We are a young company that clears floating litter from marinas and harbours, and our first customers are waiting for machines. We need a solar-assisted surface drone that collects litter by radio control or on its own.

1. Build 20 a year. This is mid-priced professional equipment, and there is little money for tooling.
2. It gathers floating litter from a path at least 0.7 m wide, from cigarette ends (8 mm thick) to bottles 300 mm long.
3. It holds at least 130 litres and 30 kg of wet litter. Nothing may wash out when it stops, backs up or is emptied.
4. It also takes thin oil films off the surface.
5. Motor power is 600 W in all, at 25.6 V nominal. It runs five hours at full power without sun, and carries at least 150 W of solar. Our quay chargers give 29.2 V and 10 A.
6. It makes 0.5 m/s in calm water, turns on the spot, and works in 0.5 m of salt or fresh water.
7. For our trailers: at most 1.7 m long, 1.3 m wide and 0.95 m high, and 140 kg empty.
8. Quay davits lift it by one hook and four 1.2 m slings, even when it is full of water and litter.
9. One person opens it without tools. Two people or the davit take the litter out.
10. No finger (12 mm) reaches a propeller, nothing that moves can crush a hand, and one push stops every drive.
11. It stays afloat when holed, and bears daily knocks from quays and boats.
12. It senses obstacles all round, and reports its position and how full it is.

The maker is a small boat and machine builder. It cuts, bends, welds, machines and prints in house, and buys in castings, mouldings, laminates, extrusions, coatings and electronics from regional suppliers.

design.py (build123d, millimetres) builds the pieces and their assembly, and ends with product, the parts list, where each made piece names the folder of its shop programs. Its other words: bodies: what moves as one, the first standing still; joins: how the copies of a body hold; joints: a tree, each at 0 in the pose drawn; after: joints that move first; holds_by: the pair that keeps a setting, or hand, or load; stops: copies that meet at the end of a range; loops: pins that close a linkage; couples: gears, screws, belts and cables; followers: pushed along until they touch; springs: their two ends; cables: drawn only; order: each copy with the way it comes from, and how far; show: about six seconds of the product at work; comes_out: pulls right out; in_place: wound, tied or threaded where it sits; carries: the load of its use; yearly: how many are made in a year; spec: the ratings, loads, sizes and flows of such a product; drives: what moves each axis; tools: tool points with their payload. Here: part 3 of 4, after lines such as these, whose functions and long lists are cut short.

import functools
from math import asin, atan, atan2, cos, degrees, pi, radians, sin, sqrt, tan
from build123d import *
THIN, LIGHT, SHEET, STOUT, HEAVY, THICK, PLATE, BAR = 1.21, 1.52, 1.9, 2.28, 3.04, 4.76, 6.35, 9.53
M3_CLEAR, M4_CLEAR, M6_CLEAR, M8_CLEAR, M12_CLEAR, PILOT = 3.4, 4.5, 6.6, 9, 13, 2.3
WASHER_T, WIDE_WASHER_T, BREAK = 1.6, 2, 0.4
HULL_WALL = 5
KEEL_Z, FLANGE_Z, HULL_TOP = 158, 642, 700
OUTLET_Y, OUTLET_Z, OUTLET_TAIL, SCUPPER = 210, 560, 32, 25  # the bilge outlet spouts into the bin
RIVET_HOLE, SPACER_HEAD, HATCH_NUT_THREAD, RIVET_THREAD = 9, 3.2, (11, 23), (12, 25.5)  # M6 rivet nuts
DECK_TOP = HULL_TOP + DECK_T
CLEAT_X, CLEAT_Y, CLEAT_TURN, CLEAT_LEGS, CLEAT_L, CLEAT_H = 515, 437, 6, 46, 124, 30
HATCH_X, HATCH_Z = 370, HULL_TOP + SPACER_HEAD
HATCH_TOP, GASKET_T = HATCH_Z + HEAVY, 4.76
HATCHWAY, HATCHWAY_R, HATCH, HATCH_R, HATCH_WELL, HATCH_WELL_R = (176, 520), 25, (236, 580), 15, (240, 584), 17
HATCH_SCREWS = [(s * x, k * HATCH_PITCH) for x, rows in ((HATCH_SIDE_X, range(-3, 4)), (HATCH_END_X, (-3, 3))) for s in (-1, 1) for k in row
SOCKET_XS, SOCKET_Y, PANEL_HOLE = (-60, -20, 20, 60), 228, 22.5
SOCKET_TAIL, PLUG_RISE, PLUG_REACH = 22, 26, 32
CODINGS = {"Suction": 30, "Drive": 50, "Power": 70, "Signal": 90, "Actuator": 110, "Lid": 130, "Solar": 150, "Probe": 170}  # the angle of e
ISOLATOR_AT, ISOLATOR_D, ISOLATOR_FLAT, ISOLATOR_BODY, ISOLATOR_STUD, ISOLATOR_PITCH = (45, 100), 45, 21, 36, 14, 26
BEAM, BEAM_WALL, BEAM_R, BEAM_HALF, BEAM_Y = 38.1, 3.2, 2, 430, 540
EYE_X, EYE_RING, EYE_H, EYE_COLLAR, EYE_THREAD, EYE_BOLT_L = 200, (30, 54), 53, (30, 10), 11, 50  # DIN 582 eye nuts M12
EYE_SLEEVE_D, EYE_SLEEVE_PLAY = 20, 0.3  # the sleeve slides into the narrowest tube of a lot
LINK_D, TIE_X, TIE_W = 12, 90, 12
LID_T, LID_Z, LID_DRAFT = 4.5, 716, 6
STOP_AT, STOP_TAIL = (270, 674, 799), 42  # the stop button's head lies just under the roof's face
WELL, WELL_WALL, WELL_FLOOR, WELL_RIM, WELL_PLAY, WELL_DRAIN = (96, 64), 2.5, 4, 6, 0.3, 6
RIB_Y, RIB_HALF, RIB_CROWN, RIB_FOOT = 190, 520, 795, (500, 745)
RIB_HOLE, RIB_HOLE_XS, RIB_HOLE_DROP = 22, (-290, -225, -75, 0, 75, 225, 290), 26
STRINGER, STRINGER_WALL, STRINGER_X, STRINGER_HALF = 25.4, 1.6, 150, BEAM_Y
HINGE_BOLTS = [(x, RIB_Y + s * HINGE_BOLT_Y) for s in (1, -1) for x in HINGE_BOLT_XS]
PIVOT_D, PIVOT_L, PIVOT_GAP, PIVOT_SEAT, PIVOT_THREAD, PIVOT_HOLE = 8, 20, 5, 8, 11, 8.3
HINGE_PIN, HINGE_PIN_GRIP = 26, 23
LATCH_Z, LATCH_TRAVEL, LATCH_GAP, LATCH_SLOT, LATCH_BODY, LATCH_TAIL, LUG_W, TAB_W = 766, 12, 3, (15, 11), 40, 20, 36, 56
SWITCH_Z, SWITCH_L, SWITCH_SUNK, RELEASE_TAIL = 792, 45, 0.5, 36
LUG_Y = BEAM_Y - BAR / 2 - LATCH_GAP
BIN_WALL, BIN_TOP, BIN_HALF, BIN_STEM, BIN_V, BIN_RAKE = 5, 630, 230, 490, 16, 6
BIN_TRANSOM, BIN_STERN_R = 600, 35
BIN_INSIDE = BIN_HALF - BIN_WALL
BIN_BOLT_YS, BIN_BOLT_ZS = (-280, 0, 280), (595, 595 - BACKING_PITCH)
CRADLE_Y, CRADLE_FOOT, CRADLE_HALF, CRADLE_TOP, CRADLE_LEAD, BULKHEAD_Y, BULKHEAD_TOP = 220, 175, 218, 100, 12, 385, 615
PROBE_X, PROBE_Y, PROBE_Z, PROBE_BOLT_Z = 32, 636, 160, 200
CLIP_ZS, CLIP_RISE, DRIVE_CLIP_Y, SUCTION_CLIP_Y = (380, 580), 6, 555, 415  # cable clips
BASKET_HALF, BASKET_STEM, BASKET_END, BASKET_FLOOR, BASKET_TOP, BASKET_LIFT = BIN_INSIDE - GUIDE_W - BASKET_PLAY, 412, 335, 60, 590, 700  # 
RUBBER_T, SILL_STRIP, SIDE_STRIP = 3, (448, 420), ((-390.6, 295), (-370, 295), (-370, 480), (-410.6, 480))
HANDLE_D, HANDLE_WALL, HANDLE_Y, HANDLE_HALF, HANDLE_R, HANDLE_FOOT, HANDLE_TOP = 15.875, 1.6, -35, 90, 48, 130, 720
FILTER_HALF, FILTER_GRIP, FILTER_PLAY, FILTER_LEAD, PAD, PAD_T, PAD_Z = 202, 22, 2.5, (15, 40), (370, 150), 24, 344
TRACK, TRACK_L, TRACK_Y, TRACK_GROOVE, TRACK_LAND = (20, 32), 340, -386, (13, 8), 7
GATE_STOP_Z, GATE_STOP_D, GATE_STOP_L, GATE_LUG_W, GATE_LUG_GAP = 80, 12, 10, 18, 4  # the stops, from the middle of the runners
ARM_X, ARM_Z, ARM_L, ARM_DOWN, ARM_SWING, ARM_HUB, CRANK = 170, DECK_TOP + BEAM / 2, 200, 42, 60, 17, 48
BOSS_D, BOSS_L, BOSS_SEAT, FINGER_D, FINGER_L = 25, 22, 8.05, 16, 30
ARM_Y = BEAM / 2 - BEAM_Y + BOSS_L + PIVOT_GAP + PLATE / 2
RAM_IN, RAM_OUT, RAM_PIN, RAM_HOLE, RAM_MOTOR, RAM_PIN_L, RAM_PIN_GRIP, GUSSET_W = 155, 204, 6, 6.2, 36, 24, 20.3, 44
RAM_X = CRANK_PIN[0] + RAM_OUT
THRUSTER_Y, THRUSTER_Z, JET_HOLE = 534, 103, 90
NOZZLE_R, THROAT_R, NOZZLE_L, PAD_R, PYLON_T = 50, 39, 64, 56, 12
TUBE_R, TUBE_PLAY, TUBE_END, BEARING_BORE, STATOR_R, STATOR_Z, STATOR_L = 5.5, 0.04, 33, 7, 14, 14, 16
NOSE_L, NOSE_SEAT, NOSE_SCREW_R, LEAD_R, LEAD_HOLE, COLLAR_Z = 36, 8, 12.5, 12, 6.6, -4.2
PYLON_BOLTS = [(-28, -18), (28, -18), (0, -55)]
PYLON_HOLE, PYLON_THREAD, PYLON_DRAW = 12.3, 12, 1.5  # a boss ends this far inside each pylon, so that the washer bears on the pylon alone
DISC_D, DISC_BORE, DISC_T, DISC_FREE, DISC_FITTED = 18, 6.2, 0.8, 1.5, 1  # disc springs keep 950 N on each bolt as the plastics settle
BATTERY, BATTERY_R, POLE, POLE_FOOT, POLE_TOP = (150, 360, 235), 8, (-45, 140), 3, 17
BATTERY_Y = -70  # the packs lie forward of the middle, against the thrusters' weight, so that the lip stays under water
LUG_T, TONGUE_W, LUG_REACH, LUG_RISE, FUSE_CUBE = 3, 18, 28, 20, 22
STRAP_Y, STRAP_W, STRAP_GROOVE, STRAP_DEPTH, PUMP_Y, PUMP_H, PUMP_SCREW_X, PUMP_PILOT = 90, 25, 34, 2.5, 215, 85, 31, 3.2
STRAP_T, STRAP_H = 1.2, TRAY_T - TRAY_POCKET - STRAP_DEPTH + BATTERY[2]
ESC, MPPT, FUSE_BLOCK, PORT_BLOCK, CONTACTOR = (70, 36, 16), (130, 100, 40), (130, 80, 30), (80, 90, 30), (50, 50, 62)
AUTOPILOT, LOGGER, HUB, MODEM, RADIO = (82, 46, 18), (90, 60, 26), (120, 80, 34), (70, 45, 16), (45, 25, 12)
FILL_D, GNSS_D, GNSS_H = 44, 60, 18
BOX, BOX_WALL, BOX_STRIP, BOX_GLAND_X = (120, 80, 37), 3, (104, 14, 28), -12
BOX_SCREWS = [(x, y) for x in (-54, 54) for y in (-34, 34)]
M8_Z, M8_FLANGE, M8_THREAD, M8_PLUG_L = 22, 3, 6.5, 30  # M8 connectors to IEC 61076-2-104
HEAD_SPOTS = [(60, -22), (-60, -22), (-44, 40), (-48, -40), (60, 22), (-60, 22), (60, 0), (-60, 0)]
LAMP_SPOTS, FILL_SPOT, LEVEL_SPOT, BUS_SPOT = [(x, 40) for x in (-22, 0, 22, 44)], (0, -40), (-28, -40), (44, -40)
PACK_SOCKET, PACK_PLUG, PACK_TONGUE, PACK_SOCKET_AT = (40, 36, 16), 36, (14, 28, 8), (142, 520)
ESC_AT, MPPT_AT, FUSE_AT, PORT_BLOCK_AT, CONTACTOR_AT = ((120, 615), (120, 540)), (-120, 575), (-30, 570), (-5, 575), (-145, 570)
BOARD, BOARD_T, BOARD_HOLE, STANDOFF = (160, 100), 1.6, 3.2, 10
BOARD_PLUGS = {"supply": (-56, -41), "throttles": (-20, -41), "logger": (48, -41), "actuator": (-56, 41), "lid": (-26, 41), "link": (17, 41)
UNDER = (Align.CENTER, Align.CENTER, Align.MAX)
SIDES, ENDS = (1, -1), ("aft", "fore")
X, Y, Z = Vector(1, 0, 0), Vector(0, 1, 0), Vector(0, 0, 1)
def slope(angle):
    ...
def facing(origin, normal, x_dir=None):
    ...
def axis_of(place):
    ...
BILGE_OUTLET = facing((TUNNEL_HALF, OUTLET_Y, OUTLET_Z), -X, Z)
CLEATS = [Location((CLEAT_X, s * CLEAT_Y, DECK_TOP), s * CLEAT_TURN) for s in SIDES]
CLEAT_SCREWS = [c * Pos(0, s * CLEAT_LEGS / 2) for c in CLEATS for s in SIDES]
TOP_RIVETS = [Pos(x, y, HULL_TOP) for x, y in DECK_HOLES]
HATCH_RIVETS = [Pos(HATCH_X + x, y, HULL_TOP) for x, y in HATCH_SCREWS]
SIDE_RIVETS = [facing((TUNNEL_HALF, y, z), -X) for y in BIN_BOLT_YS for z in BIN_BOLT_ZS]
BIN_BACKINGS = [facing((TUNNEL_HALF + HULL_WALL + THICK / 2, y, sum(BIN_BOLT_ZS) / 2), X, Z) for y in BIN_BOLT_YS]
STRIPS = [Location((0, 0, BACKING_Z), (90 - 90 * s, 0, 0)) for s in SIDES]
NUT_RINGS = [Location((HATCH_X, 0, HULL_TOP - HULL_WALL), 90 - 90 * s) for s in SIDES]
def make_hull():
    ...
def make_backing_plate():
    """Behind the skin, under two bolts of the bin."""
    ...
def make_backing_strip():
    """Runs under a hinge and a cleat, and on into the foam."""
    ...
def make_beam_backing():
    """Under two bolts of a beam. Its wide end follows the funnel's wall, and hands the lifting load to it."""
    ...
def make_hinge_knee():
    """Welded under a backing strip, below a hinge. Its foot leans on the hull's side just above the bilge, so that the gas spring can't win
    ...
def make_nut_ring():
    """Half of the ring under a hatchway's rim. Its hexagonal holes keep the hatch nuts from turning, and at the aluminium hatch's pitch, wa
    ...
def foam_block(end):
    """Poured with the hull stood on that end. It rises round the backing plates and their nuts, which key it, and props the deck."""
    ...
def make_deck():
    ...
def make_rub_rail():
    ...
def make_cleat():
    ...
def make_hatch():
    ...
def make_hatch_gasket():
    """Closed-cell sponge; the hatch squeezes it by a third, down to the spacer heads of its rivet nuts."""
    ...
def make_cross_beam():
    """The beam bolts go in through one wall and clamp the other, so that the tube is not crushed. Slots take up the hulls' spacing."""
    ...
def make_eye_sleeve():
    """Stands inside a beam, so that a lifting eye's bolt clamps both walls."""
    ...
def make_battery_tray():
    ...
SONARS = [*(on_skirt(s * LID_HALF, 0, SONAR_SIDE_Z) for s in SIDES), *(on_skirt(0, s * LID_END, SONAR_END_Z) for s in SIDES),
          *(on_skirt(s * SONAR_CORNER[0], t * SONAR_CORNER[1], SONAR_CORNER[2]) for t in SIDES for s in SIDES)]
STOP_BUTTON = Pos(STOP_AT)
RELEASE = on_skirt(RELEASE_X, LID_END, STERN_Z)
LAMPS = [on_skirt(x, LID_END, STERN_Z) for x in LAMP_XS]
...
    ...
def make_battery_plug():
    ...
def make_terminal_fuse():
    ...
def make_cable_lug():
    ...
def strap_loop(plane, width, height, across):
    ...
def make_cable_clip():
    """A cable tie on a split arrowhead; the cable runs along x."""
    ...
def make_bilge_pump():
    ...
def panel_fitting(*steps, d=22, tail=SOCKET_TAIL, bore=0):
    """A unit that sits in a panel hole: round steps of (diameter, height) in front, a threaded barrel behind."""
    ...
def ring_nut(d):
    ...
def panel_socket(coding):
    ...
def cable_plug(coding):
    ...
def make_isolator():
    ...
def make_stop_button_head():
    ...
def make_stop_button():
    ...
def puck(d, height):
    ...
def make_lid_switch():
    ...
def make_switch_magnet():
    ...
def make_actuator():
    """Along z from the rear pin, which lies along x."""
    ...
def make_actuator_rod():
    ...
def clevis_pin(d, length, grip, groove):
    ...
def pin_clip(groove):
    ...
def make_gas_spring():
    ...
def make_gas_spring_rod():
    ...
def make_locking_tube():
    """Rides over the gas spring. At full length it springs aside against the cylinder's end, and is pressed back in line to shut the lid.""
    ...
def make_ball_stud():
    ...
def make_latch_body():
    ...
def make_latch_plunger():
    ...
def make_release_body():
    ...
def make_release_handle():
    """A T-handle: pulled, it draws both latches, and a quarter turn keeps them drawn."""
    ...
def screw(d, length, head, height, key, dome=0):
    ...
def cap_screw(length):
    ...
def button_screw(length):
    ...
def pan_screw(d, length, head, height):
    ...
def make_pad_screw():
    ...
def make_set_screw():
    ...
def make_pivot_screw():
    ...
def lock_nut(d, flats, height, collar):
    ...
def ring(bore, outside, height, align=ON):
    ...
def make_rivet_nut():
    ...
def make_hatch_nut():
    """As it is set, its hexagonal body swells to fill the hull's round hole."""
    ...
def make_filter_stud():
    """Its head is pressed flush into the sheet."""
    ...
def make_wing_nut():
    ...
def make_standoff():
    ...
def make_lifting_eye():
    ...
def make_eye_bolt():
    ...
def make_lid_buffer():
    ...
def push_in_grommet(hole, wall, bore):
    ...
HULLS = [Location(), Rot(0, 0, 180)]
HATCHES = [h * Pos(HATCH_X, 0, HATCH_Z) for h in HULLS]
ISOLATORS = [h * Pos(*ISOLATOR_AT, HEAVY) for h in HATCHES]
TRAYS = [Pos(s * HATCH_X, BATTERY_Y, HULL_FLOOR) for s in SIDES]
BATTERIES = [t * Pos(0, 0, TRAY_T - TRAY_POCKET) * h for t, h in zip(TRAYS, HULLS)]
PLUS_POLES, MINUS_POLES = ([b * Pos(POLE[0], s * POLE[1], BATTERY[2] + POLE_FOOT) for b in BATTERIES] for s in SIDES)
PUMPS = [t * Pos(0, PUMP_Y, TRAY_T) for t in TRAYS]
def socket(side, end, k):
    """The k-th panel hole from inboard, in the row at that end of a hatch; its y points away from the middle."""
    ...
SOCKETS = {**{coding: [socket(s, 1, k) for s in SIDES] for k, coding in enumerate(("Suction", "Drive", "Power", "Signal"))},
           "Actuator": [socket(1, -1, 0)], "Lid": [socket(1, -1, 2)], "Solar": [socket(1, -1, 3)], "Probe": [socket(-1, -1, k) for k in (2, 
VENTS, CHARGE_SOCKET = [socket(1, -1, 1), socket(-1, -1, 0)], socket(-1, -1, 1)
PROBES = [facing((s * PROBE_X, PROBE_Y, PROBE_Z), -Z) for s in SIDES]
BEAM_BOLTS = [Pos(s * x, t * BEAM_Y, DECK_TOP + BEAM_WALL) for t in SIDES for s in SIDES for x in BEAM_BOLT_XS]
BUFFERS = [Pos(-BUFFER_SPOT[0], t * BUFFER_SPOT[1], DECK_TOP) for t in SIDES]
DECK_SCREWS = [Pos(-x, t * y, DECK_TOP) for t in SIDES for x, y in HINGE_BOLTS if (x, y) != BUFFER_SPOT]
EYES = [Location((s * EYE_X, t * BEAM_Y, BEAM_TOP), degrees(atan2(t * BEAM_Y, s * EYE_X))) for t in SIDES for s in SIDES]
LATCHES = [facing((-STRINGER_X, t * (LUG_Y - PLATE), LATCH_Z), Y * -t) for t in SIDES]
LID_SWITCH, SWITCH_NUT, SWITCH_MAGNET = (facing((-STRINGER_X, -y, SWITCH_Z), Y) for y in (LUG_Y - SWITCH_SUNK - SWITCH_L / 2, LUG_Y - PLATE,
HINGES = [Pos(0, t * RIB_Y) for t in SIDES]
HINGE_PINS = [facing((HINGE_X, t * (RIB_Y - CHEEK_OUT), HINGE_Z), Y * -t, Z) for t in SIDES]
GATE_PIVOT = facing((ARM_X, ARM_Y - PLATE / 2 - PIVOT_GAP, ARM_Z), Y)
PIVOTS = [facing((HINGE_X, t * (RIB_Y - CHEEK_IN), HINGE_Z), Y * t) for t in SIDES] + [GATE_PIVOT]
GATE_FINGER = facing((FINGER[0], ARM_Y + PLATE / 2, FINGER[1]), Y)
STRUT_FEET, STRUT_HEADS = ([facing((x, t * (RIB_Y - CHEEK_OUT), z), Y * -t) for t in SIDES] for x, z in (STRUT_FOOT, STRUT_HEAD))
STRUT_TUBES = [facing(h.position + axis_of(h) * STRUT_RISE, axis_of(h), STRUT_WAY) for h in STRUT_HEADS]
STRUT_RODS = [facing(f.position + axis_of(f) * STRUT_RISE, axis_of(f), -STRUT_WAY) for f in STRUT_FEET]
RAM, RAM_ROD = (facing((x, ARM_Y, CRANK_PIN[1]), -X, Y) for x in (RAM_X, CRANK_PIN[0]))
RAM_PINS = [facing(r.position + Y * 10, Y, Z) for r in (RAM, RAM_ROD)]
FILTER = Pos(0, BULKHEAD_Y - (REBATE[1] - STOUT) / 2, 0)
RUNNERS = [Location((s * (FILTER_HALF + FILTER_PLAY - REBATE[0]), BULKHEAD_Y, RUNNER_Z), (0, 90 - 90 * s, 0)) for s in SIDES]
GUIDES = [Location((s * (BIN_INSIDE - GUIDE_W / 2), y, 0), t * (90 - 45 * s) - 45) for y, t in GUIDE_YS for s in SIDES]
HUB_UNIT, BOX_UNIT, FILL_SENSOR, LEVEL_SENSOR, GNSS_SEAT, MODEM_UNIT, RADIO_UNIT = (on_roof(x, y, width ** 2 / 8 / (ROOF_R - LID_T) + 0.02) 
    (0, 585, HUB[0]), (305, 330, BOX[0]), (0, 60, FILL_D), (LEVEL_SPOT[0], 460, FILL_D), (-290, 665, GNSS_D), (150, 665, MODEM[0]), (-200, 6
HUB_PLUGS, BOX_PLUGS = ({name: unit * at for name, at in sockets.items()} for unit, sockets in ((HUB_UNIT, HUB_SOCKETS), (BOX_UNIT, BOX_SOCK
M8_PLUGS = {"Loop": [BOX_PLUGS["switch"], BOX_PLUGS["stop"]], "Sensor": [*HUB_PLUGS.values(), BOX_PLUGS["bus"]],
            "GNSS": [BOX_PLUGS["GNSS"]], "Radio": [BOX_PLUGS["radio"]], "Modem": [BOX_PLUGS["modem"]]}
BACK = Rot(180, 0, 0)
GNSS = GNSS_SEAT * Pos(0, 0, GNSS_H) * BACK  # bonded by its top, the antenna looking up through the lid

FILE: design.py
PYLON_ENDS = [b * at * Pos(0, 0, out + PYLON_T) for at, out in ((Pos(), SHEET), (BACK, BIN_WALL)) for b in THRUSTER_BOLTS]
CLIPS = [h * Pos(0, 0, -BIN_WALL) * BACK for h in CLIP_HOLES[:4]] + CLIP_HOLES[4:]

if __name__ == "__main__":
    hull, deck, rail, bumper, cleat, foam, other_foam = make_hull(), make_deck(), make_rub_rail(), make_bumper(), make_cleat(), foam_block(1), foam_block(-1)
    hatch, gasket, beam, tray, rib, stringer = make_hatch(), make_hatch_gasket(), make_cross_beam(), make_battery_tray(), make_lid_rib(), make_lid_stringer()
    lug, tab, bush, stud_spacer, bin_spacer, cradle = make_latch_lug(), make_latch_tab(), make_pivot_bush(), make_stud_spacer(), make_bin_spacer(), make_cradle()
    gate_runner, basket_side, handle, backing, strip = make_gate_runner(), make_basket_side(), make_basket_handle(), make_backing_plate(), make_backing_strip()
    beam_backing, knee, side_strip = make_beam_backing(), make_hinge_knee(), make_side_strip()
    nozzle, base, nose, guard, pylon = make_nozzle(), make_stator_base(), make_nose_cone(), make_thruster_guard(), make_pylon()
    bearing_tube, pylon_plate, pylon_boss = make_bearing_tube(), make_pylon_plate(), make_pylon_boss()
    right, left, stator, rotor = make_right_propeller(), make_left_propeller(), make_stator(), make_rotor()
    bearing, collar, set_screw, pad_screw, insert = make_thruster_bearing(), make_shaft_collar(), make_set_screw(), make_pad_screw(), ring(3, 4, 5, UNDER)
    battery, fuse, cable_lug, pump, esc = make_battery(), make_terminal_fuse(), make_cable_lug(), make_bilge_pump(), case(ESC, fins=6)
    pack_socket, pack_plug, isolator, vent = make_battery_socket(), make_battery_plug(), make_isolator(), panel_fitting((28, 10), tail=12)
    strap, tie, cable_clip = strap_loop(Plane.XZ, BATTERY[0], STRAP_H, STRAP_W), strap_loop(Plane.YZ, BEAM + LINK_D, BEAM, TIE_W), make_cable_clip()
    aft_cheek, fore_cheek, boss, hinge_pin, hinge_clip = make_aft_hinge_bracket(), make_fore_hinge_bracket(), make_hinge_boss(), clevis_pin(PIVOT_D, HINGE_PIN, HINGE_PIN_GRIP, 6), pin_clip(6)
    sockets, plugs = ({coding: make(coding) for coding in CODINGS} for make in (panel_socket, cable_plug))
    outlet, sonar, lamp = panel_fitting((32, 3), tail=OUTLET_TAIL, bore=13), panel_fitting((28, 2), d=PANEL_HOLE - 0.1), panel_fitting((19, 3), (14, 6), d=16)
    strut, strut_rod, stud, latch, plunger = make_gas_spring(), make_gas_spring_rod(), make_ball_stud(), make_latch_body(), make_latch_plunger()
    pin, clip, standoff = clevis_pin(RAM_PIN, RAM_PIN_L, RAM_PIN_GRIP, 5), pin_clip(5), make_standoff()
    guide, runner, filter_stud, wing_nut = make_basket_guide(), make_filter_runner(), make_filter_stud(), make_wing_nut()
    eye, buffer, big_ring, small_ring, isolator_ring = make_lifting_eye(), make_lid_buffer(), ring_nut(22), ring_nut(16), ring_nut(ISOLATOR_D)
    rivet, hatch_nut, nut_ring, rib_grommet = make_rivet_nut(), make_hatch_nut(), make_nut_ring(), push_in_grommet(RIB_HOLE, PLATE, 18)
    eye_sleeve, eye_bolt, pylon_spring, gate_lug, gate_stop = make_eye_sleeve(), make_eye_bolt(), make_pylon_spring(), make_gate_lug(), ring(6.4, GATE_STOP_D, GATE_STOP_L)
    m8_plug, level_sensor, cover_screw = make_m8_plug(), puck(FILL_D, 36), pan_screw(4, 10, 8, 3.1)
    nut, big_nut = lock_nut(6, 10, 5.2, 7), lock_nut(8, 13, 6.8, 9.2)
    washer, large_washer, wide_washer = ring(6.4, 12, WASHER_T), ring(6.4, 18, WASHER_T), ring(M6_CLEAR, 22, WIDE_WASHER_T)
    cap_30, cap_50 = cap_screw(30), cap_screw(50)
    button_12, button_20, button_25, button_30, button_40 = (button_screw(length) for length in (12, 20, 25, 30, 40))
    prop_screw, short_tapper, long_tapper, big_tapper = screw(3, 8, 5.5, 3, 2.5, 0.25), pan_screw(2.9, 9.5, 5.5, 2.4), pan_screw(2.9, 16, 5.5, 2.4), pan_screw(4.2, 16, 8, 3.5)
    unit_screw, board_screw = pan_screw(4, 8, 8, 3.1), pan_screw(3, 6, 5.6, 2.4)
    assembly = Compound(children=[
        make_bin(),  # Bin-1
        *[Pos(0, s * CRADLE_Y) * cradle for s in SIDES],  # Cradle
        Pos(0, BULKHEAD_Y) * make_bulkhead(),  # Bulkhead-1
        *[at * runner for at in RUNNERS],  # Filter runner
        *[at * guide for at in GUIDES],  # Basket guide
        *[at * cable_clip for at in CLIPS],  # Cable clip
        make_probe_bracket(),  # Probe bracket-1
        PROBES[0] * panel_fitting((42, 28)),  # Depth sounder-1
        PROBES[1] * panel_fitting((32, 110)),  # Water probe-1
        *[p * Pos(0, 0, -HEAVY) * big_ring for p in PROBES],  # Probe nut
        *[b * Pos(0, 0, HEAVY) * button_20 for b in PROBE_BOLTS],  # Probe screw
        *[b * BACK * Pos(0, 0, BIN_WALL) * washer for b in PROBE_BOLTS],  # Probe washer
        *[b * BACK * Pos(0, 0, BIN_WALL + WASHER_T) * nut for b in PROBE_BOLTS],  # Bracket nut
        *[t * nozzle for t in THRUSTERS],  # Nozzle
        *[t * base for t in THRUSTERS],  # Stator base
        *[t * bearing_tube for t in THRUSTERS],  # Bearing tube
        *[t * nose for t in THRUSTERS],  # Nose cone
        *[t * guard for t in THRUSTERS],  # Thruster guard
        *[t * pylon for t in THRUSTERS],  # Pylon
        *[t * stator for t in THRUSTERS],  # Stator
        *[t * rotor for t in THRUSTERS],  # Rotor
        *[t * right for t in THRUSTERS[::2]],  # Right propeller
        *[t * left for t in THRUSTERS[1::2]],  # Left propeller
        *[t * at * bearing for t in THRUSTERS for at in (BACK, Pos(0, 0, TUBE_END))],  # Thruster bearing
        *[t * Pos(0, 0, COLLAR_Z) * collar for t in THRUSTERS],  # Shaft collar
        *[t * facing((6.48, 0, COLLAR_Z), X) * set_screw for t in THRUSTERS],  # Set screw
        *[t * at * prop_screw for t in THRUSTERS for at in PROP_SCREWS],  # Propeller screw
        *[t * at * long_tapper for t in THRUSTERS for at in NOSE_SCREWS],  # Nose screw
        *[t * at * short_tapper for t in THRUSTERS for at in ARM_SCREWS],  # Arm screw
        *[t * at * short_tapper for t in THRUSTERS for at in GUARD_SCREWS],  # Guard screw
        *[t * at * insert for t in THRUSTERS for at in INSERTS],  # Insert
        *[t * at * Pos(0, 0, PYLON_T) * pad_screw for t in THRUSTERS for at in INSERTS],  # Pad screw

        *[t * Pos(PAD_R + PYLON_T, 0) * pylon_plate for t in DRIVES],  # Pylon plate
        *[b * Pos(0, 0, PYLON_DRAW - BIN_WALL - PYLON_T) * pylon_boss for b in THRUSTER_BOLTS],  # Pylon boss
        *[at * wide_washer for at in PYLON_ENDS],  # Pylon washer
        *[at * Pos(0, 0, WIDE_WASHER_T) * pylon_spring for at in PYLON_ENDS],  # Pylon disc spring
        *[at * Pos(0, 0, WIDE_WASHER_T + DISC_FITTED) * button_12 for at in PYLON_ENDS],  # Pylon bolt
        *[h * hull for h in HULLS],  # Hull
        *[h * at * backing for h in HULLS for at in BIN_BACKINGS],  # Backing plate
        *[h * at * beam_backing for h in HULLS for at in STRIPS],  # Beam backing
        *[h * at * strip for h in HULLS for at in STRIPS],  # Backing strip
        *[Pos(0, s * RIB_Y) * knee for s in SIDES],  # Hinge knee
        *[h * at * nut_ring for h in HULLS for at in NUT_RINGS],  # Nut ring
        *[h * foam for h in HULLS],  # Right foam block
        *[h * other_foam for h in HULLS],  # Left foam block
        *[h * at * rivet for h in HULLS for at in TOP_RIVETS + SIDE_RIVETS],  # Rivet nut
        *[h * at * hatch_nut for h in HULLS for at in HATCH_RIVETS],  # Hatch nut
        *[h * BILGE_OUTLET * outlet for h in HULLS],  # Bilge outlet
        *[h * BILGE_OUTLET * Pos(0, 0, -HULL_WALL) * big_ring for h in HULLS],  # Outlet nut
        *[h * deck for h in HULLS],  # Deck
        *[h * rail for h in HULLS],  # Rub rail
        *[h * at * cleat for h in HULLS for at in CLEATS],  # Cleat
        *[h * at * Pos(0, 0, CLEAT_H - 6) * cap_50 for h in HULLS for at in CLEAT_SCREWS],  # Cleat screw
        *[t * tray for t in TRAYS],  # Battery tray
        *[b * battery for b in BATTERIES],  # Battery
        *[at * fuse for at in PLUS_POLES],  # Terminal fuse
        *[at * cable_lug for at in MINUS_POLES],  # Cable lug
        *[at * Pos(0, 0, LUG_T) * big_nut for poles in zip(PLUS_POLES, MINUS_POLES) for at in poles],  # Terminal nut
        *[t * Pos(0, s * STRAP_Y, STRAP_DEPTH) * strap for t in TRAYS for s in SIDES],  # Battery strap
        *[p * pump for p in PUMPS],  # Bilge pump
        *[p * Pos(s * PUMP_SCREW_X, 0, 3) * big_tapper for p in PUMPS for s in SIDES],  # Pump screw
        *[b * Pos(0, 0, -BIN_WALL) * bin_spacer for b in BIN_BOLTS],  # Bin spacer
        *[b * wide_washer for b in BIN_BOLTS],  # Bin washer
        *[b * Pos(0, 0, WIDE_WASHER_T) * button_40 for b in BIN_BOLTS],  # Bin screw
        *[h * Pos(0, 0, -(SPACER_HEAD + GASKET_T) / 2) * gasket for h in HATCHES],  # Hatch gasket
        *[h * hatch for h in HATCHES],  # Hatch
        *[h * Pos(x, y, HEAVY) * button_25 for h in HATCHES for x, y in HATCH_SCREWS],  # Hatch screw
        Pos(HATCH_X, 0) * make_control_plate(),  # Control plate-1
        Pos(-HATCH_X, 0) * make_power_plate(),  # Power plate-1
        *[e * esc for e in ESCS],  # Speed controller
        CHARGER * case(MPPT, fins=7),  # Charge controller-1
        PILOT_UNIT * case(AUTOPILOT),  # Autopilot-1
        LOGGER_UNIT * case(LOGGER, fins=6),  # Logger-1
        PORT_FUSES * fuse_block(PORT_BLOCK, 6),  # Port fuse block-1
        FUSES * fuse_block(FUSE_BLOCK, 8),  # Fuse block-1
        RELAY * case(CONTACTOR),  # Contactor-1
        *[at * pack_socket for at in PACK_SOCKETS],  # Battery socket
        *[at * pack_plug for at in PACK_SOCKETS],  # Battery plug
        *[place * ear * unit_screw for place, size in PORT_UNITS + STARBOARD_UNITS for ear in ears(size)],  # Unit screw
        *[p * standoff for p in BOARD_POSTS],  # Standoff
        BOARD_PLACE * make_interface_board(),  # Interface board-1
        *[p * Pos(0, 0, STANDOFF + BOARD_T) * board_screw for p in BOARD_POSTS],  # Board screw
        *[at * sockets["Suction"] for at in SOCKETS["Suction"]],  # Suction socket
        *[at * plugs["Suction"] for at in SOCKETS["Suction"]],  # Suction plug
        *[at * sockets["Drive"] for at in SOCKETS["Drive"]],  # Drive socket
        *[at * plugs["Drive"] for at in SOCKETS["Drive"]],  # Drive plug
        *[at * sockets["Power"] for at in SOCKETS["Power"]],  # Power socket
        *[at * plugs["Power"] for at in SOCKETS["Power"]],  # Power plug
        *[at * sockets["Signal"] for at in SOCKETS["Signal"]],  # Signal socket
        *[at * plugs["Signal"] for at in SOCKETS["Signal"]],  # Signal plug
        *[at * sockets["Actuator"] for at in SOCKETS["Actuator"]],  # Actuator socket
        *[at * plugs["Actuator"] for at in SOCKETS["Actuator"]],  # Actuator plug
        *[at * sockets["Lid"] for at in SOCKETS["Lid"]],  # Lid socket
        *[at * plugs["Lid"] for at in SOCKETS["Lid"]],  # Lid plug
        *[at * sockets["Solar"] for at in SOCKETS["Solar"]],  # Solar socket
        *[at * plugs["Solar"] for at in SOCKETS["Solar"]],  # Solar plug
        *[at * sockets["Probe"] for at in SOCKETS["Probe"]],  # Probe socket
        *[at * plugs["Probe"] for at in SOCKETS["Probe"]],  # Probe plug
        *[at * vent for at in VENTS],  # Breather vent
        *[at * isolator for at in ISOLATORS],  # Isolator
        *[at * Pos(0, 0, -HEAVY) * isolator_ring for at in ISOLATORS],  # Isolator nut
        CHARGE_SOCKET * panel_fitting((28, 3), (25, 20)),  # Charge socket-1
        *[socket(s, t, k) * Pos(0, 0, -HEAVY) * big_ring for s in SIDES for t in SIDES for k in range(4)],  # Socket nut
        *[Pos(0, t * BEAM_Y, DECK_TOP + BEAM / 2) * beam for t in SIDES],  # Cross beam
        *[Pos(s * TIE_X, BEAM_Y - LINK_D / 2, DECK_TOP) * tie for s in SIDES],  # Cable strap
        *[b * large_washer for b in BEAM_BOLTS],  # Beam washer
        *[b * Pos(0, 0, WASHER_T) * cap_30 for b in BEAM_BOLTS],  # Beam bolt
        *[e * eye for e in EYES],  # Lifting eye
        *[e * Pos(0, 0, BEAM_WALL - BEAM) * eye_sleeve for e in EYES],  # Eye sleeve
        *[e * BACK * Pos(0, 0, BEAM) * eye_bolt for e in EYES],  # Eye bolt
        *[Pos(-STRINGER_X, t * BEAM_Y) * tab for t in SIDES],  # Latch tab
        SWITCH_MAGNET * make_switch_magnet(),  # Switch magnet-1
        *[at * latch for at in LATCHES],  # Latch body
        *[at * plunger for at in LATCHES],  # Latch plunger
        GATE_PIVOT * make_gate_boss(),  # Gate boss-1
        Pos(0, ARM_Y) * make_actuator_arm(),  # Actuator arm-1
        Pos(RAM_X, 0, ARM_Z) * make_arm_gusset(),  # Arm gusset-1
        make_gate(),  # Gate-1
        make_gate_ledge(),  # Gate ledge-1
        *[at * gate_lug for at in GATE_LUGS],  # Gate lug
        Pos(0, ARM_Y) * make_gate_arm(),  # Gate arm-1
        GATE_FINGER * make_gate_finger(),  # Gate finger-1
        GATE_FINGER * Pos(0, 0, FINGER_L) * cap_screw(45),  # Finger screw-1
        GATE_FINGER * BACK * Pos(0, 0, PLATE) * nut,  # Finger nut-1
        *[p * Pos(0, 0, PIVOT_GAP) * bush for p in PIVOTS],  # Pivot bush
        GATE_PIVOT * Pos(0, 0, -PIVOT_SEAT) * make_pivot_screw(),  # Pivot screw-1
        RAM * make_actuator(),  # Actuator-1
        RAM_ROD * make_actuator_rod(),  # Actuator rod-1
        *[p * pin for p in RAM_PINS],  # Clevis pin
        *[p * Pos(0, 0, -RAM_PIN_GRIP - 0.72) * Rot(0, 0, 180) * clip for p in RAM_PINS],  # Pin clip
        make_basket_floor(),  # Basket floor-1
        make_basket_bow(),  # Basket bow-1
        make_sill(),  # Sill-1
        make_sill_strip(),  # Sill strip-1
        *[Pos(s * (BASKET_HALF + RUBBER_T / 2), 0) * side_strip for s in SIDES],  # Side strip
        *[Pos(s * (BASKET_HALF - LIGHT / 2), 0) * basket_side for s in SIDES],  # Basket side
        *[Pos(s * (BASKET_HALF + HANDLE_D / 2), HANDLE_Y) * handle for s in SIDES],  # Basket handle
        Pos(0, HANDLE_Y) * make_basket_bail(),  # Basket bail-1
        *[at * gate_runner for at in TRACKS],  # Gate runner
        *[t * at * Pos(0, 0, LIGHT) * big_tapper for t in TRACKS for at in TRACK_SCREWS],  # Runner screw
        *[at * BACK * Pos(0, 0, TRACK[0]) * gate_stop for at in GATE_STOPS],  # Gate stop
        *[at * Pos(0, 0, LIGHT) * button_40 for at in GATE_STOPS],  # Gate stop screw
        *[at * BACK * Pos(0, 0, TRACK[0] + GATE_STOP_L) * nut for at in GATE_STOPS],  # Gate stop nut
        FILTER * make_filter_frame(),  # Filter frame-1
        FILTER * Pos(0, -STOUT) * make_oil_filter_pad(),  # Oil filter pad-1
        FILTER * Pos(0, -STOUT - PAD_T) * make_filter_grid(),  # Filter grid-1
        *[FILTER * facing((x, 0, z), -Y) * filter_stud for x, z in FILTER_SPOTS],  # Filter stud
        *[FILTER * facing((x, -STOUT - PAD_T - SHEET, z), -Y) * wing_nut for x, z in FILTER_SPOTS],  # Wing nut
        *[at * aft_cheek for at in HINGES],  # Aft hinge bracket
        *[at * fore_cheek for at in HINGES],  # Fore hinge bracket
        *[at * BACK * Pos(0, 0, HEAVY) * boss for at in STRUT_FEET],  # Hinge boss
        *[Pos(x, t * y, DECK_TOP + HEAVY) * button_30 for t in SIDES for x, y in HINGE_BOLTS],  # Hinge screw
        *[at * hinge_pin for at in HINGE_PINS],  # Hinge pin
        *[at * Pos(0, 0, -HINGE_PIN_GRIP - 0.72) * Rot(0, 0, 180) * hinge_clip for at in HINGE_PINS],  # Hinge clip
        *[at * wide_washer for at in DECK_SCREWS],  # Deck washer
        *[at * Pos(0, 0, WIDE_WASHER_T) * button_25 for at in DECK_SCREWS],  # Deck screw
        *[at * buffer for at in BUFFERS],  # Lid buffer
        *[at * stud for at in STRUT_HEADS + STRUT_FEET],  # Ball stud
        *[at * BACK * stud_spacer for at in STRUT_HEADS],  # Stud spacer
        *[at * strut for at in STRUT_TUBES],  # Gas spring
        *[at * strut_rod for at in STRUT_RODS],  # Gas spring rod
        STRUT_RODS[0] * make_locking_tube(),  # Locking tube-1
        *[at * rib for at in HINGES],  # Lid rib
        *[facing((x, t * RIB_Y, z), Y * t) * rib_grommet for t in SIDES for x, z in RIB_HOLES.items()],  # Rib grommet
        *[at * stringer for at in STRINGERS],  # Lid stringer
        *[Pos(-STRINGER_X, t * (LUG_Y - PLATE / 2)) * lug for t in SIDES],  # Latch lug
        LID_SWITCH * make_lid_switch(),  # Lid switch-1
        SWITCH_NUT * lock_nut(12, 17, 4, 4),  # Switch nut-1
        make_lid_bond(),  # Lid bond-1
        make_lid(),  # Lid-1
        make_solar_laminate(),  # Solar laminate-1
        make_solar_cells(),  # Solar cells-1
        *[h * bumper for h in HULLS],  # Bumper
        *[s * sonar for s in SONARS],  # Ultrasonic head
        *[at * lamp for at in LAMPS],  # Warning lamp
        *[at * Pos(0, 0, -LID_T) * small_ring for at in LAMPS],  # Lamp nut
        make_stop_well(),  # Stop well-1
        STOP_BUTTON * make_stop_button(),  # Stop button-1
        STOP_BUTTON * make_stop_button_head(),  # Stop button head-1
        STOP_BUTTON * Pos(0, 0, -WELL_FLOOR) * big_ring,  # Stop nut-1
        RELEASE * make_release_body(),  # Release body-1
        RELEASE * make_release_handle(),  # Release handle-1
        RELEASE * Pos(0, 0, -LID_T) * small_ring,  # Release nut-1
        HUB_UNIT * make_sensor_hub(),  # Sensor hub-1
        BOX_UNIT * make_terminal_box(),  # Terminal box-1
        BOX_UNIT * Pos(0, 0, BOX[2]) * make_box_cover(),  # Box cover-1
        *[BOX_UNIT * Pos(x, y, BOX[2] + BOX_WALL) * cover_screw for x, y in BOX_SCREWS],  # Cover screw
        *[at * m8_plug for at in M8_PLUGS["Loop"]],  # Loop plug
        *[at * m8_plug for at in M8_PLUGS["Sensor"]],  # Sensor plug
        *[at * m8_plug for at in M8_PLUGS["GNSS"]],  # GNSS plug
        *[at * m8_plug for at in M8_PLUGS["Radio"]],  # Radio plug
        *[at * m8_plug for at in M8_PLUGS["Modem"]],  # Modem plug
        FILL_SENSOR * level_sensor,  # Fill sensor-1
        LEVEL_SENSOR * level_sensor,  # Level sensor-1
        GNSS * puck(GNSS_D, GNSS_H),  # GNSS antenna-1
        MODEM_UNIT * case(MODEM, False),  # Modem-1
        RADIO_UNIT * case(RADIO, False),  # Radio receiver-1
    ])


# ---------------------------------------------------------------- cables

def route(body, d, *points):
    """A cable's way along a polyline, with its corners rounded."""
    line = [Vector(p) for p in points]
    ways = [(b - a).normalized() for a, b in zip(line, line[1:])]
    marks = [(line[0], ways[0])]
    for corner, a, b in zip(line[1:], ways, ways[1:]):
        if (turn := a.get_angle(b)) > 2:
            back = 3.6 * d * slope(turn / 2)
            marks += [(corner - a * back, a), (corner + b * back, b)]
    return [[body, [round(v, 1) for v in p], [round(v, 3) for v in way]] for p, way in marks + [(line[-1], ways[-1])]]


def leaving(terminal, d):
    """A terminal's place, and a point straight out from it."""
    return terminal.position, terminal.position + axis_of(terminal) * (4.5 * d)


def cable(d, through, finish="black rubber"):
    return {"d": d, "finish": finish, "through": through}


def lead(d, start, end, *via, body="craft", finish="black rubber"):
    return cable(d, route(body, d, *leaving(start, d), *via, *leaving(end, d)[::-1]), finish)


def tail(place, x=0, y=0, depth=SOCKET_TAIL):
    return place * Pos(x, y, -depth) * BACK


def plug_end(side, end, k):
    return socket(side, end, k) * facing((0, PLUG_REACH, PLUG_RISE), Y)


def end_of(place, size, way, across=0):
    return place * facing((way * size[0] / 2, across, size[2] - 7), X * way)


def top_of(place, size, x=0, y=0):
    return place * Pos(x, y, size[2])


def on_board(name, along=0):
    return BOARD_PLACE * Pos(BOARD_PLUGS[name][0] + along, BOARD_PLUGS[name][1], BOARD_T)


def from_hub(spot):
    return HUB_PLUGS[spot] * Pos(0, 0, M8_PLUG_L)


def from_box(name):
    return BOX_PLUGS[name] * Pos(0, 0, M8_PLUG_L)


def on_strip(place):
    """The terminal that lies opposite a socket or the gland of the terminal box."""
    x, y, z = place.position
    return (BOX_UNIT * Pos(x, BOX_STRIP[1] / 2 * y / abs(y), z)).position


def lane(x, *ys, shift=0, rise=0):
    """Points in line with the holes of the lid's ribs."""
    return [(x + shift, y, RIB_HOLES[x] + rise) for y in ys]


PLUG_Z, RED, GREY = HATCH_TOP + PLUG_RISE, "red rubber", "grey rubber"
PLUS, MINUS = ([at * Pos(LUG_REACH, 0, LUG_RISE) for at in poles] for poles in (PLUS_POLES, MINUS_POLES))
PUMP_PLUS, PUMP_MINUS = [at * Pos(FUSE_CUBE * 0.75, 0) for at in PLUS], [at * Pos(LUG_REACH / 2, 0, LUG_T) for at in MINUS_POLES]
WINDINGS = [t * facing((LEAD_R, 0, STATOR_Z), -Z) for t in THRUSTERS]
POWER_LINK, SIGNAL_LINK = (dict(zip(SIDES, SOCKETS[coding])) for coding in ("Power", "Signal"))
SWITCH_IN, SWITCH_OUT = ([tail(at, 0, t * ISOLATOR_PITCH / 2, ISOLATOR_BODY + ISOLATOR_STUD) for at in ISOLATORS] for t in (-1, 1))
RACK_PLUS, RACK_MINUS = ([top_of(at, PACK_SOCKET, x) for at in PACK_SOCKETS] for x in (-12, 0))


def thruster_cables():
    for k, s in enumerate(SIDES):
        drive, suction = WINDINGS[k], WINDINGS[k + 2]
        inner, outer, jet = (abs(p.position.X) for p in (plug_end(s, 1, 0), plug_end(s, 1, 1), suction))
        inside, outside, pod = BIN_INSIDE - CLIP_RISE, BIN_HALF + CLIP_RISE, abs(drive.position.X)
        yield lead(6, plug_end(s, 1, 0), suction, *[(s * x, SUCTION_CLIP_Y, z) for x, z in ((inner, PLUG_Z), (jet, PLUG_Z), (jet, 670), (inside, 620), (inside, 190), (jet, THRUSTER_Z))])
        # The drive's lead goes over the bin's rim and through no hole, so that the thruster comes off with its plug.
        yield lead(6, plug_end(s, 1, 1), drive, *[(s * x, y, z) for x, y, z in (
            (outer, 430, PLUG_Z), (200, 430, PLUG_Z), (200, 430, 680), (200, DRIVE_CLIP_Y, 680), (outside, DRIVE_CLIP_Y, 655), (outside, DRIVE_CLIP_Y, 230), (250, 455, 140), (pod, 455, THRUSTER_Z))])
        for n, (esc, at) in enumerate(zip(ESCS[2 * k:], ESC_AT)):
            x, y, z = socket(s, 1, 1 - n).position
            yield lead(6, end_of(esc, ESC, 1), tail(socket(s, 1, 1 - n)), (x, y, at[1]))


def battery_cables():
    """A pack's leads lie in a loop, 0.6 m or more longer than they need be: the rack is lifted clear, and then unplugged."""
    for k, s in enumerate(SIDES):
        for pole, across, z, finish in ((PLUS[k], -8, 456, RED), (MINUS[k], 8, 466, "black rubber")):
            end = PACK_SOCKETS[k] * facing((PACK_SOCKET[0] / 2 + PACK_PLUG, across * s, PACK_SOCKET[2] / 2), X)
            y, out = pole.position.Y, 470 + across
            loop = [(abs(pole.position.X), y, z), (out - 50, y, z), (out - 50, -310, z), (out, -310, z), (out, 290, z), (abs(end.position.X), 290, end.position.Z)]
            yield cable(6, route("craft", 6, pole.position, *[(s * x, y, z) for x, y, z in loop], end.position), finish)
        for pole, across, finish in ((PUMP_PLUS[k], -4, RED), (PUMP_MINUS[k], 4, "black rubber")):
            end = PUMPS[k] * Pos(s * 15, across, PUMP_H - 20)
            x, y, z = pole.position
            yield cable(3, route("craft", 3, pole.position, (x, y, 444 + across), (s * 398, y + 25, 444 + across), (s * 398, end.position.Y, 444 + across), *leaving(end, 3)[::-1]), finish)
        elbow = HULLS[k] * BILGE_OUTLET * facing((-11, 0, 10 - OUTLET_TAIL), -X)
        x, y, z = elbow.position
        yield lead(16, PUMPS[k] * Pos(0, 0, PUMP_H), elbow, *([] if s > 0 else [(x, PUMP_Y + BATTERY_Y, 400), (x, y, 400)]), finish=GREY)


def deck_cables():
    for d, k, z in ((LINK_D, 2, PLUG_Z), (8, 3, 718)):
        x, y = HATCH_X + SOCKET_XS[k], BEAM_Y - BEAM / 2 - d / 2
        yield lead(d, plug_end(1, 1, k), plug_end(-1, 1, k), (x, y, z), (-x, y, z))
    for probe, k, x in zip(PROBES, (2, 3), (-244, -237)):
        turn = -2 * SOCKET_Y + 150 - 10 * (k - 2)
        yield lead(5, plug_end(-1, -1, k), tail(probe), (-HATCH_X - SOCKET_XS[k], turn, PLUG_Z), (x, turn, 712), (x, 330, 712), (x + 40, 405, 712), (x + 60, 450, 670),
                   (x + 60, 560, 670), *[(probe.position.X, y, z) for y, z in ((BIN_TRANSOM + CLIP_RISE, 670), (BIN_TRANSOM + CLIP_RISE, 300), (PROBE_Y, 250))])
    motor = RAM * facing((RAM_MOTOR + 20, 0, 32), X)
    x, y, z = motor.position
    yield cable(5, route("actuator", 5, motor.position, (x, y + 25, z)) + route("craft", 5, (280, -365, 735), (310, -320, PLUG_Z), plug_end(1, -1, 0).position))
    # The lid's two leads cross along the hinge line; their loose bends on the deck give the length that the open lid draws.
    strip = on_strip(BOX_GLAND)
    for d, k, x, y, turn, *via in ((8, 2, 486, -335, 120, (strip.X, 120, strip.Z), strip), (6, 3, 476, -315, 108, *lane(225, 105, 480, shift=4), *leaving(PANEL_OUTLET, 6)[::-1])):
        start = plug_end(1, -1, k).position
        deck = route("craft", d, start, (start.X, y, PLUG_Z), (x, y, 716), (x, -255, 713), (x - 22, -210, 712), (x - 22, -140, 712), (x + 18, -90, 714), (x + 18, -70, 714))
        roof = route("lid", d, (x + 4, 70, 760), (x + 4, turn, 765), *via)
        yield cable(d, deck + roof)

def lid_cables():
    """Each unit comes with its lead and plug, which are drawn through the grommets and plugged in when the shell is on its frame."""
    ways = [[(185, 563, 812), *lane(225, 460, 0, shift=-4, rise=-2.5)], [(-240, 563, 806), *lane(-290, 500, 0, shift=3)], [], lane(-75, 460, -620, shift=-4),
            [(400, 600, 790)], [(-400, 600, 790)],
            [(195, 585, 818), *lane(225, 460, -590, shift=-4, rise=2.5)], [(-240, 585, 806), *lane(-290, 530, -590, shift=-3, rise=3)]]
    for unit, spot, via in zip(SONARS + LAMPS, HEAD_SPOTS + LAMP_SPOTS, ways + [[]] * len(LAMPS)):
        yield lead(3, from_hub(spot), tail(unit), *via, body="lid")
    yield lead(3, from_hub(FILL_SPOT), FILL_SENSOR * facing((0, -FILL_D / 2, RIB_HOLE_DROP), -Y), body="lid")
    yield cable(3, route("lid", 3, from_hub(LEVEL_SPOT).position, (LEVEL_SENSOR * Pos(0, -FILL_D / 2, M8_Z)).position))
    ways = {"switch": (LID_SWITCH * Pos(0, 0, SWITCH_L / 2), (250, 445, 795), (0, 400, 795), *lane(-75, 330, -440, shift=4)),
            "bus": (from_hub(BUS_SPOT), (274, 475, 790), (100, 480, 795)),
            "GNSS": (GNSS * facing((0, -GNSS_D / 2, 7), -Y), (293, 560, 785), (200, 590, 785), (-240, 618, 785)),
            "radio": (end_of(RADIO_UNIT, RADIO, 1), (312, 570, 785), (205, 602, 785), (-120, 630, 790)),
            "modem": (end_of(MODEM_UNIT, MODEM, 1), (331, 580, 785), (215, 615, 790)),
            "stop": (tail(STOP_BUTTON, depth=STOP_TAIL), (349, 590, 770), (300, 640, 740))}
    for name, (end, *via) in ways.items():
        finish = "yellow rubber" if name in ("switch", "stop") else "black rubber"
        yield lead(3, from_box(name), end, *via, body="lid", finish=finish)
        yield cable(2.5, route("lid", 2.5, (BOX_PLUGS[name] * Pos(0, 0, -12)).position, on_strip(BOX_SOCKETS[name])), finish)


def release_cables():
    """Two Bowden cables, from the handle in the lid's stern to the latches."""
    ways = ([(-330, 560, 780), (-300, 370, LATCH_Z), (-STRINGER_X, 370, LATCH_Z)], [(-330, 610, 778), *lane(-225, 470, -410), (-STRINGER_X, -450, LATCH_Z)])
    for end, latch, x, via in zip(ENDS, LATCHES, (-2.5, 2.5), ways):
        through = route("lid", 5, *leaving(tail(RELEASE, x, 0, RELEASE_TAIL - 6), 7), *via, (latch * Pos(0, 0, LATCH_TAIL)).position)
        through[0][0], through[-1][0] = "latch release", f"{end} latch"
        yield cable(5, through, GREY)


def port_cables():
    stud = lambda x, y: top_of(PORT_FUSES, PORT_BLOCK, x, y)
    yield lead(6, RACK_PLUS[0], SWITCH_IN[0], (420, 87, 580), finish=RED)
    yield lead(6, SWITCH_OUT[0], stud(30, 0), (412, 207, 580), (305, 207, 580), finish=RED)
    yield lead(6, RACK_MINUS[0], stud(30, 30), (412, 207, 560), (305, 207, 560))
    yield lead(9, stud(30, -30), tail(POWER_LINK[1]), (300, 165, 640))
    yield lead(6, top_of(CHARGER, MPPT, 38, 30), stud(-30, 30), finish=RED)
    for k in range(2):
        yield lead(4, end_of(PORT_FUSES, PORT_BLOCK, 1, 70 * k - 32), end_of(ESCS[k], ESC, -1, 8), finish=RED)
        yield lead(2.5, on_board("throttles", 5 * k - 2.5), end_of(ESCS[k], ESC, -1, -8), (405 - 8 * k, -80, 474 - 4 * k), (358, -20, 474 - 4 * k), (360, 45 + 6 * k, 490 - 4 * k),
                   (360, 45 + 6 * k, ESC_AT[k][1] + 8), finish=GREY)
    yield lead(4, stud(-30, 0), on_board("supply"), (315, -205, 534), (405, -205, 534), finish=RED)
    yield lead(6, tail(socket(1, -1, 3)), end_of(CHARGER, MPPT, -1, -20), (430, -245, 595), (334, -245, 595))
    yield lead(5, on_board("link"), tail(SIGNAL_LINK[1]), (440, 60, 600), (440, 190, 610), finish=GREY)
    yield lead(5, on_board("lid"), tail(socket(1, -1, 2)), (410, -200, 635), finish=GREY)
    yield lead(4, on_board("actuator"), tail(socket(1, -1, 0)), (400, -228, 616), (310, -228, 630))
    yield lead(4, on_board("autopilot"), end_of(PILOT_UNIT, AUTOPILOT, -1), (405, -10, 615), finish=GREY)
    yield lead(3, on_board("logger"), end_of(LOGGER_UNIT, LOGGER, -1), (410, -10, 530), finish=GREY)
    yield lead(3, end_of(LOGGER_UNIT, LOGGER, 1, 22), end_of(PILOT_UNIT, AUTOPILOT, 1), finish=GREY)


def starboard_cables():
    link, signal = POWER_LINK[-1], SIGNAL_LINK[-1]
    stud = lambda x, y: top_of(FUSES, FUSE_BLOCK, x, y)
    yield lead(6, RACK_PLUS[1], SWITCH_IN[1], (-415, -87, 560), finish=RED)
    yield lead(6, SWITCH_OUT[1], stud(-50, -28), (-415, -215, 600), (-285, -215, 560), (-285, -80, 542), finish=RED)
    yield lead(6, RACK_MINUS[1], stud(52, -28), (-412, 235, 560), (-285, 235, 550), (-285, 22, 542))
    yield lead(6, stud(52, 0), tail(link, 5, 0), (-300, 215, 575), (-392, 220, 610), finish=RED)
    yield lead(6, stud(-50, 0), top_of(RELAY, CONTACTOR, 10, -12), (-275, -80, 570), finish=RED)
    yield lead(6, top_of(RELAY, CONTACTOR, -10, 12), stud(-50, 28), (-270, -80, 598), finish=RED)
    yield lead(8, stud(52, 28), tail(link, -5, 0), (-300, 228, 600), (-385, 228, 600))
    yield lead(4, tail(CHARGE_SOCKET), end_of(FUSES, FUSE_BLOCK, -1, 34), (-345, -190, 635))
    for k in range(2):
        yield lead(4, end_of(FUSES, FUSE_BLOCK, 1, 25 - 50 * k), end_of(ESCS[2 + k], ESC, -1, 8), finish=RED)
        yield lead(2.5, tail(signal, 6, 4 - 8 * k), end_of(ESCS[2 + k], ESC, 1, -12), (-424, 212, ESC_AT[k][1] - 12), (-358, 212, ESC_AT[k][1] - 12), finish=GREY)
        yield lead(4, tail(socket(-1, -1, 2 + k)), tail(signal, -6, 4 - 8 * k), (-400 - 40 * k, -228, 640), (-440, -170, 640 - 10 * k), (-440, 190, 640 - 10 * k), finish=GREY)
    yield lead(3, tail(signal, 0, 6), end_of(RELAY, CONTACTOR, -1), (-390, 150, 620), (-390, -205, 580), (-330, -205, 570), finish="yellow rubber")


# ---------------------------------------------------------------- product

def copies(name, count, run=0):
    """The names of count copies in a row, after run such rows."""
    return [f"{name}-{run * count + k + 1}" for k in range(count)]


def put(names, way, travel=30):
    return {"put": [names] if isinstance(names, str) else names, "from": [round(v, 4) for v in way], "travel": travel}


def each(names, places, travel=30, back=False):
    """A step for each copy, along its own axis."""
    return [put(name, axis_of(place) * (-1 if back else 1), travel) for name, place in zip(names, places)]


def made(folder, material, finish):
    return {"folder": folder, "material": material, "finish": finish}


def bought(name, grams, material="PA6", finish="black plastic", *threads):
    return {"bought": name, "grams": grams, "material": material, "finish": finish, **({"threads": list(threads)} if threads else {})}


def standard(name):
    return {"bought": name, "material": STAINLESS, "finish": "stainless steel"}


def thread(male, d, pitch, start, end):
    start, end = ((0, 0, p) if isinstance(p, (int, float)) else p for p in (start, end))
    return {"male": male, "d": d, "pitch": pitch, "from": list(start), "to": list(end)}


def m8_threads(sockets):
    return [thread(False, 8, 1, *[[round(v, 2) for v in (at * Pos(0, 0, z)).position] for z in (0, -M8_THREAD - 0.5)]) for at in sockets.values()]


def barrel(d=22, length=SOCKET_TAIL):
    return thread(True, d, 1.5 if d > 20 else 1, 0, -length)


STAINLESS, BENDING, MACHINING, ACETAL = "stainless steel 316", "aluminium 5052-H32", "aluminium 6061-T6", "acetal (POM)"
WHITE, BLACK, STEEL = "white plastic", "black plastic", "stainless steel"
MOTOR = "flooded brushless outrunner motor 2816 for sea water, 24 V 150 W, 140 KV, potted stator, 316 shaft, epoxy-sealed bell and magnets"
ACTUATOR = "electric linear actuator 24 V 1 A, 200 N, 12 mm/s, stroke 50, IP66, self-locking to 1600 N, adjustable end switches"
GAS_SPRING = "stainless gas spring 8/18, stroke 80, length 245, 600 N, damped in closing and at full length, ball sockets, one of the pair with a locking tube"
PLUNGER = "cable-operated index plunger M16x1.5, pin 8, travel 12"
PULL = "T-handle for two Bowden cables, M16, travel 12, with rest position"
CONTACTS = {"Suction": "3 poles 15 A", "Drive": "3 poles 15 A", "Power": "3 poles 30 A", "Signal": "8 poles 2 A",
            "Actuator": "2 poles 5 A", "Lid": "12 poles 2 A", "Solar": "2 poles 15 A", "Probe": "4 poles 2 A"}
CONNECTORS = {coding: f"IP68 panel connector M22, {poles}, coded at {CODINGS[coding]} degrees, with right-angle cable plug" for coding, poles in CONTACTS.items()}
PACK_CONNECTOR = "touch-proof polarised battery connector, 2 poles 50 A, flanged socket with cable plug"
SOLAR = "semi-flexible solar panel 170 Wp, 48 cells, 29 V"
TERMINAL_BOX = "IP67 terminal box 120 x 80 x 40 with sealed cover, 13-way terminal strip, cable gland M16 and six M8 sockets"
LID_CONTACT = "sealed magnetic reed switch M12, 1 NO, 48 V 0.5 A, IP68, on within 12 and off beyond 25"
STOP = "sealed emergency stop button 22 mm, 40 mm head, twist release, 1 NC, IP67"
ROTORS = ["port drive", "starboard drive", "port suction", "starboard suction"]
PROPELLERS = ["Right propeller-1", "Left propeller-1", "Right propeller-2", "Left propeller-2"]
RIVETS, SPACERS = len(TOP_RIVETS + SIDE_RIVETS), len(SIDE_RIVETS)
RIB_GROMMETS = [copies("Rib grommet", len(RIB_HOLES), k) for k in range(2)]
UNLATCHED = {"latch release": LATCH_TRAVEL}
LID_UNITS = ["Sensor hub-1", "Terminal box-1", "Fill sensor-1", "Level sensor-1", "GNSS antenna-1", "Modem-1", "Radio receiver-1"]
LID_PLUGS = {name: place for coding, places in M8_PLUGS.items() for name, place in zip(copies(f"{coding} plug", len(places)), places)}


def thruster_steps(k):
    t, n = THRUSTERS[k], k + 1
    return {"group": ROTORS[k] + " thruster", "steps": [
        {"group": ROTORS[k] + " duct", "steps": [{"put": [f"Nozzle-{n}"]}, put(copies("Insert", 4, k), Plane(t).x_dir, 10)]},
        {"put": [f"Stator base-{n}"]}, put(f"Bearing tube-{n}", Y), put(f"Thruster bearing-{2 * n - 1}", -Y), put(f"Thruster bearing-{2 * n}", Y),
        put([f"Stator-{n}", f"Rotor-{n}"], Y, 60),  # the stator is glued on first and the rotor slid over it
        put(f"Shaft collar-{n}", -Y), put(f"Set screw-{n}", Plane(t).x_dir, 50),
        put(PROPELLERS[k], Y, 40), put(copies("Propeller screw", 2, k), Y), put(f"Nose cone-{n}", -Y), put(copies("Nose screw", 2, k), -Y, 45),
        put(f"@{ROTORS[k]} duct", Y, 60), *each(copies("Arm screw", 4, k), [t * at for at in ARM_SCREWS]),
        put(f"Thruster guard-{n}", -Y, 45), put(copies("Guard screw", 4, k), -Y),
        put(f"Pylon-{n}", Plane(t).x_dir), put(copies("Pad screw", 4, k), Plane(t).x_dir)]}


def backings(k):
    """What lies behind each of a hull's rivet nuts."""
    beams, strips, plates = copies("Beam backing", 2, k), copies("Backing strip", 2, k), copies("Backing plate", len(BIN_BACKINGS), k)
    return [name for names, nuts in ((beams, 2), (strips, 4), (strips, 2), (plates, 2)) for name in names for _ in range(nuts)]


def hull_steps(k, name):
    n, s, rivets = k + 1, SIDES[k], copies("Rivet nut", RIVETS, k)
    strips = [f"@{end} knee" for end in ENDS] if s > 0 else copies("Backing strip", 2, k)
    return {"group": name, "steps": [
        {"put": [f"Hull-{n}"]},
        {"put": [f"Battery tray-{n}"], "path": [[0, 0, 30], [0, 40, 0], [0, 0, 530]]},
        # A half ring is longer than the hatchway, and goes in tilted.
        *[{"put": [half], "turn": {"at": [0, HATCH[1] / 2, HULL_TOP - HULL_WALL], "axis": [1, 0, 0], "angle": 35}, "path": [[0, 0, -10], [-s * t * 70, -52, 0], [0, 0, 380]]}
          for half, t in zip(copies("Nut ring", 2, k), SIDES)],
        # Each backing goes in by the hatchway on a holder, and is caught from outside by its rivet nuts.
        *[{"put": [plate], "path": [[0, 0, -25], [s * 30, 0, 0], [0, -s * t * BEAM_Y, 0], [0, 0, 60]]} for plate, t in zip(copies("Beam backing", 2, k), SIDES)],
        *[{"put": [strip], "path": [[-s * 5, 0, -5], [-s * 130, 0, 0], [0, -s * t * 310, 0], [0, 0, 540]]} for strip, t in zip(strips, SIDES)],
        *[{"put": [plate], "path": [[s * 80, -s * y, 0], [0, 0, 240]]} for plate, y in zip(copies("Backing plate", len(BIN_BACKINGS), k), BIN_BOLT_YS)],
        put(rivets[:-SPACERS] + copies("Hatch nut", len(HATCH_SCREWS), k), Z), put(rivets[-SPACERS:], X * -s),
        put(f"Bilge outlet-{n}", X * -s, 50), {"put": [f"Outlet nut-{n}"], "path": [[s * 60, 0, 0], [0, 0, 170]]},
        {"put": [f"Right foam block-{n}", f"Left foam block-{n}"], "in_place": "poured"},
        put(f"Deck-{n}", Z, 80), {"put": [f"Rub rail-{n}"], "in_place": "wound"},  # bent round the deck's edge as it is glued
        put(copies("Cleat", 2, k), Z), put(copies("Cleat screw", 4, k), Z, 50),
        put(f"Bilge pump-{n}", Z, 540), put(copies("Pump screw", 2, k), Z, 540),
        put(f"Battery-{n}", Z, 540), {"put": copies("Battery strap", 2, k), "in_place": "threaded"},
        put([f"Terminal fuse-{n}", f"Cable lug-{n}"], Z, 300), put(copies("Terminal nut", 2, k), Z, 300)]}


def pylon_steps(k, way):
    return [put(copies(name, len(PYLON_BOLTS), k), way, travel) for name, travel in (("Pylon washer", 10), ("Pylon disc spring", 10), ("Pylon bolt", 20))]


def eye_steps(k):
    """The sleeves are pushed in from the beam's ends."""
    return [*[put(sleeve, X * s, BEAM_HALF - EYE_X + EYE_SLEEVE_D) for sleeve, s in zip(copies("Eye sleeve", 2, k), SIDES)],
            put(copies("Eye bolt", 2, k), -Z, 60), put(copies("Lifting eye", 2, k), Z)]


def plug_step(name, place):
    back = axis_of(place) * 10
    x, y, z = (round(v, 1) for v in Vector(100, 670, 765) - place.position - back)
    return {"put": [name], "path": [[round(v, 3) for v in back], [0, 0, z], [x, 0, 0], [0, y, 0], [0, 0, -200], [0, 200, 0]]}


def rack_steps(k, name, plate, inboard, outboard, sockets, others, screws):
    n, inward = k + 1, X * -SIDES[k]
    return {"group": name, "steps": [
        {"put": [f"Hatch-{n}"]}, put(plate, -Z),
        *[put([f"{coding} socket-{m}", f"{coding} plug-{m}"], Z) for coding, m in [*((coding, n) for coding in list(CODINGS)[:4]), *sockets]],
        put([f"Breather vent-{n}", f"Isolator-{n}", *others], Z, 60), put([f"Isolator nut-{n}", *copies("Socket nut", 8, k)], -Z, 60),
        put(inboard, inward), put(screws[:2 * len(inboard)], inward),
        put([f"Battery socket-{n}", f"Battery plug-{n}"], -inward), put(screws[-2:], -inward), *outboard]}


UNIT_SCREWS = copies("Unit screw", 2 * len(PORT_UNITS + STARBOARD_UNITS))

product = {
    "name": "Solar waste collection surface drone",
    "yearly": 20,
    "pieces": {
        "Hull": made("hull", "HDPE", WHITE), "Deck": made("deck", "ASA", "#1b2850 plastic"), "Lid": made("lid", "ASA", WHITE), "Bin": made("bin", "HDPE", WHITE),
        "Cradle": made("cradle", "HDPE", WHITE), "Bulkhead": made("bulkhead", "HDPE", WHITE), "Battery tray": made("battery_tray", "HDPE", WHITE),
        "Filter runner": made("filter_runner", "HDPE", WHITE), "Basket guide": made("basket_guide", "HDPE", BLACK), "Gate runner": made("gate_runner", "HDPE", BLACK),
        "Backing plate": made("backing_plate", BENDING, "aluminium"), "Backing strip": made("backing_strip", BENDING, "aluminium"), "Bin spacer": made("bin_spacer", STAINLESS, STEEL),
        "Beam backing": made("beam_backing", BENDING, "aluminium"), "Hinge knee": made("hinge_knee", BENDING, "aluminium"),
        "Nut ring": made("nut_ring", BENDING, "aluminium"), "Eye sleeve": made("eye_sleeve", MACHINING, "aluminium"), "Stop well": made("stop_well", "PA12", WHITE),
        "Hatch": made("hatch", BENDING, "aluminium"), "Hatch gasket": made("hatch_gasket", "foam", "black"),
        "Control plate": made("control_plate", BENDING, "aluminium"), "Power plate": made("power_plate", BENDING, "aluminium"),
        "Interface board": made("interface_board", "FR4", "green"),
        "Cross beam": made("cross_beam", MACHINING, "aluminium"), "Latch tab": made("latch_tab", BENDING, "aluminium"),
        "Gate boss": made("gate_boss", MACHINING, "aluminium"), "Actuator arm": made("actuator_arm", BENDING, "aluminium"), "Arm gusset": made("arm_gusset", BENDING, "aluminium"),
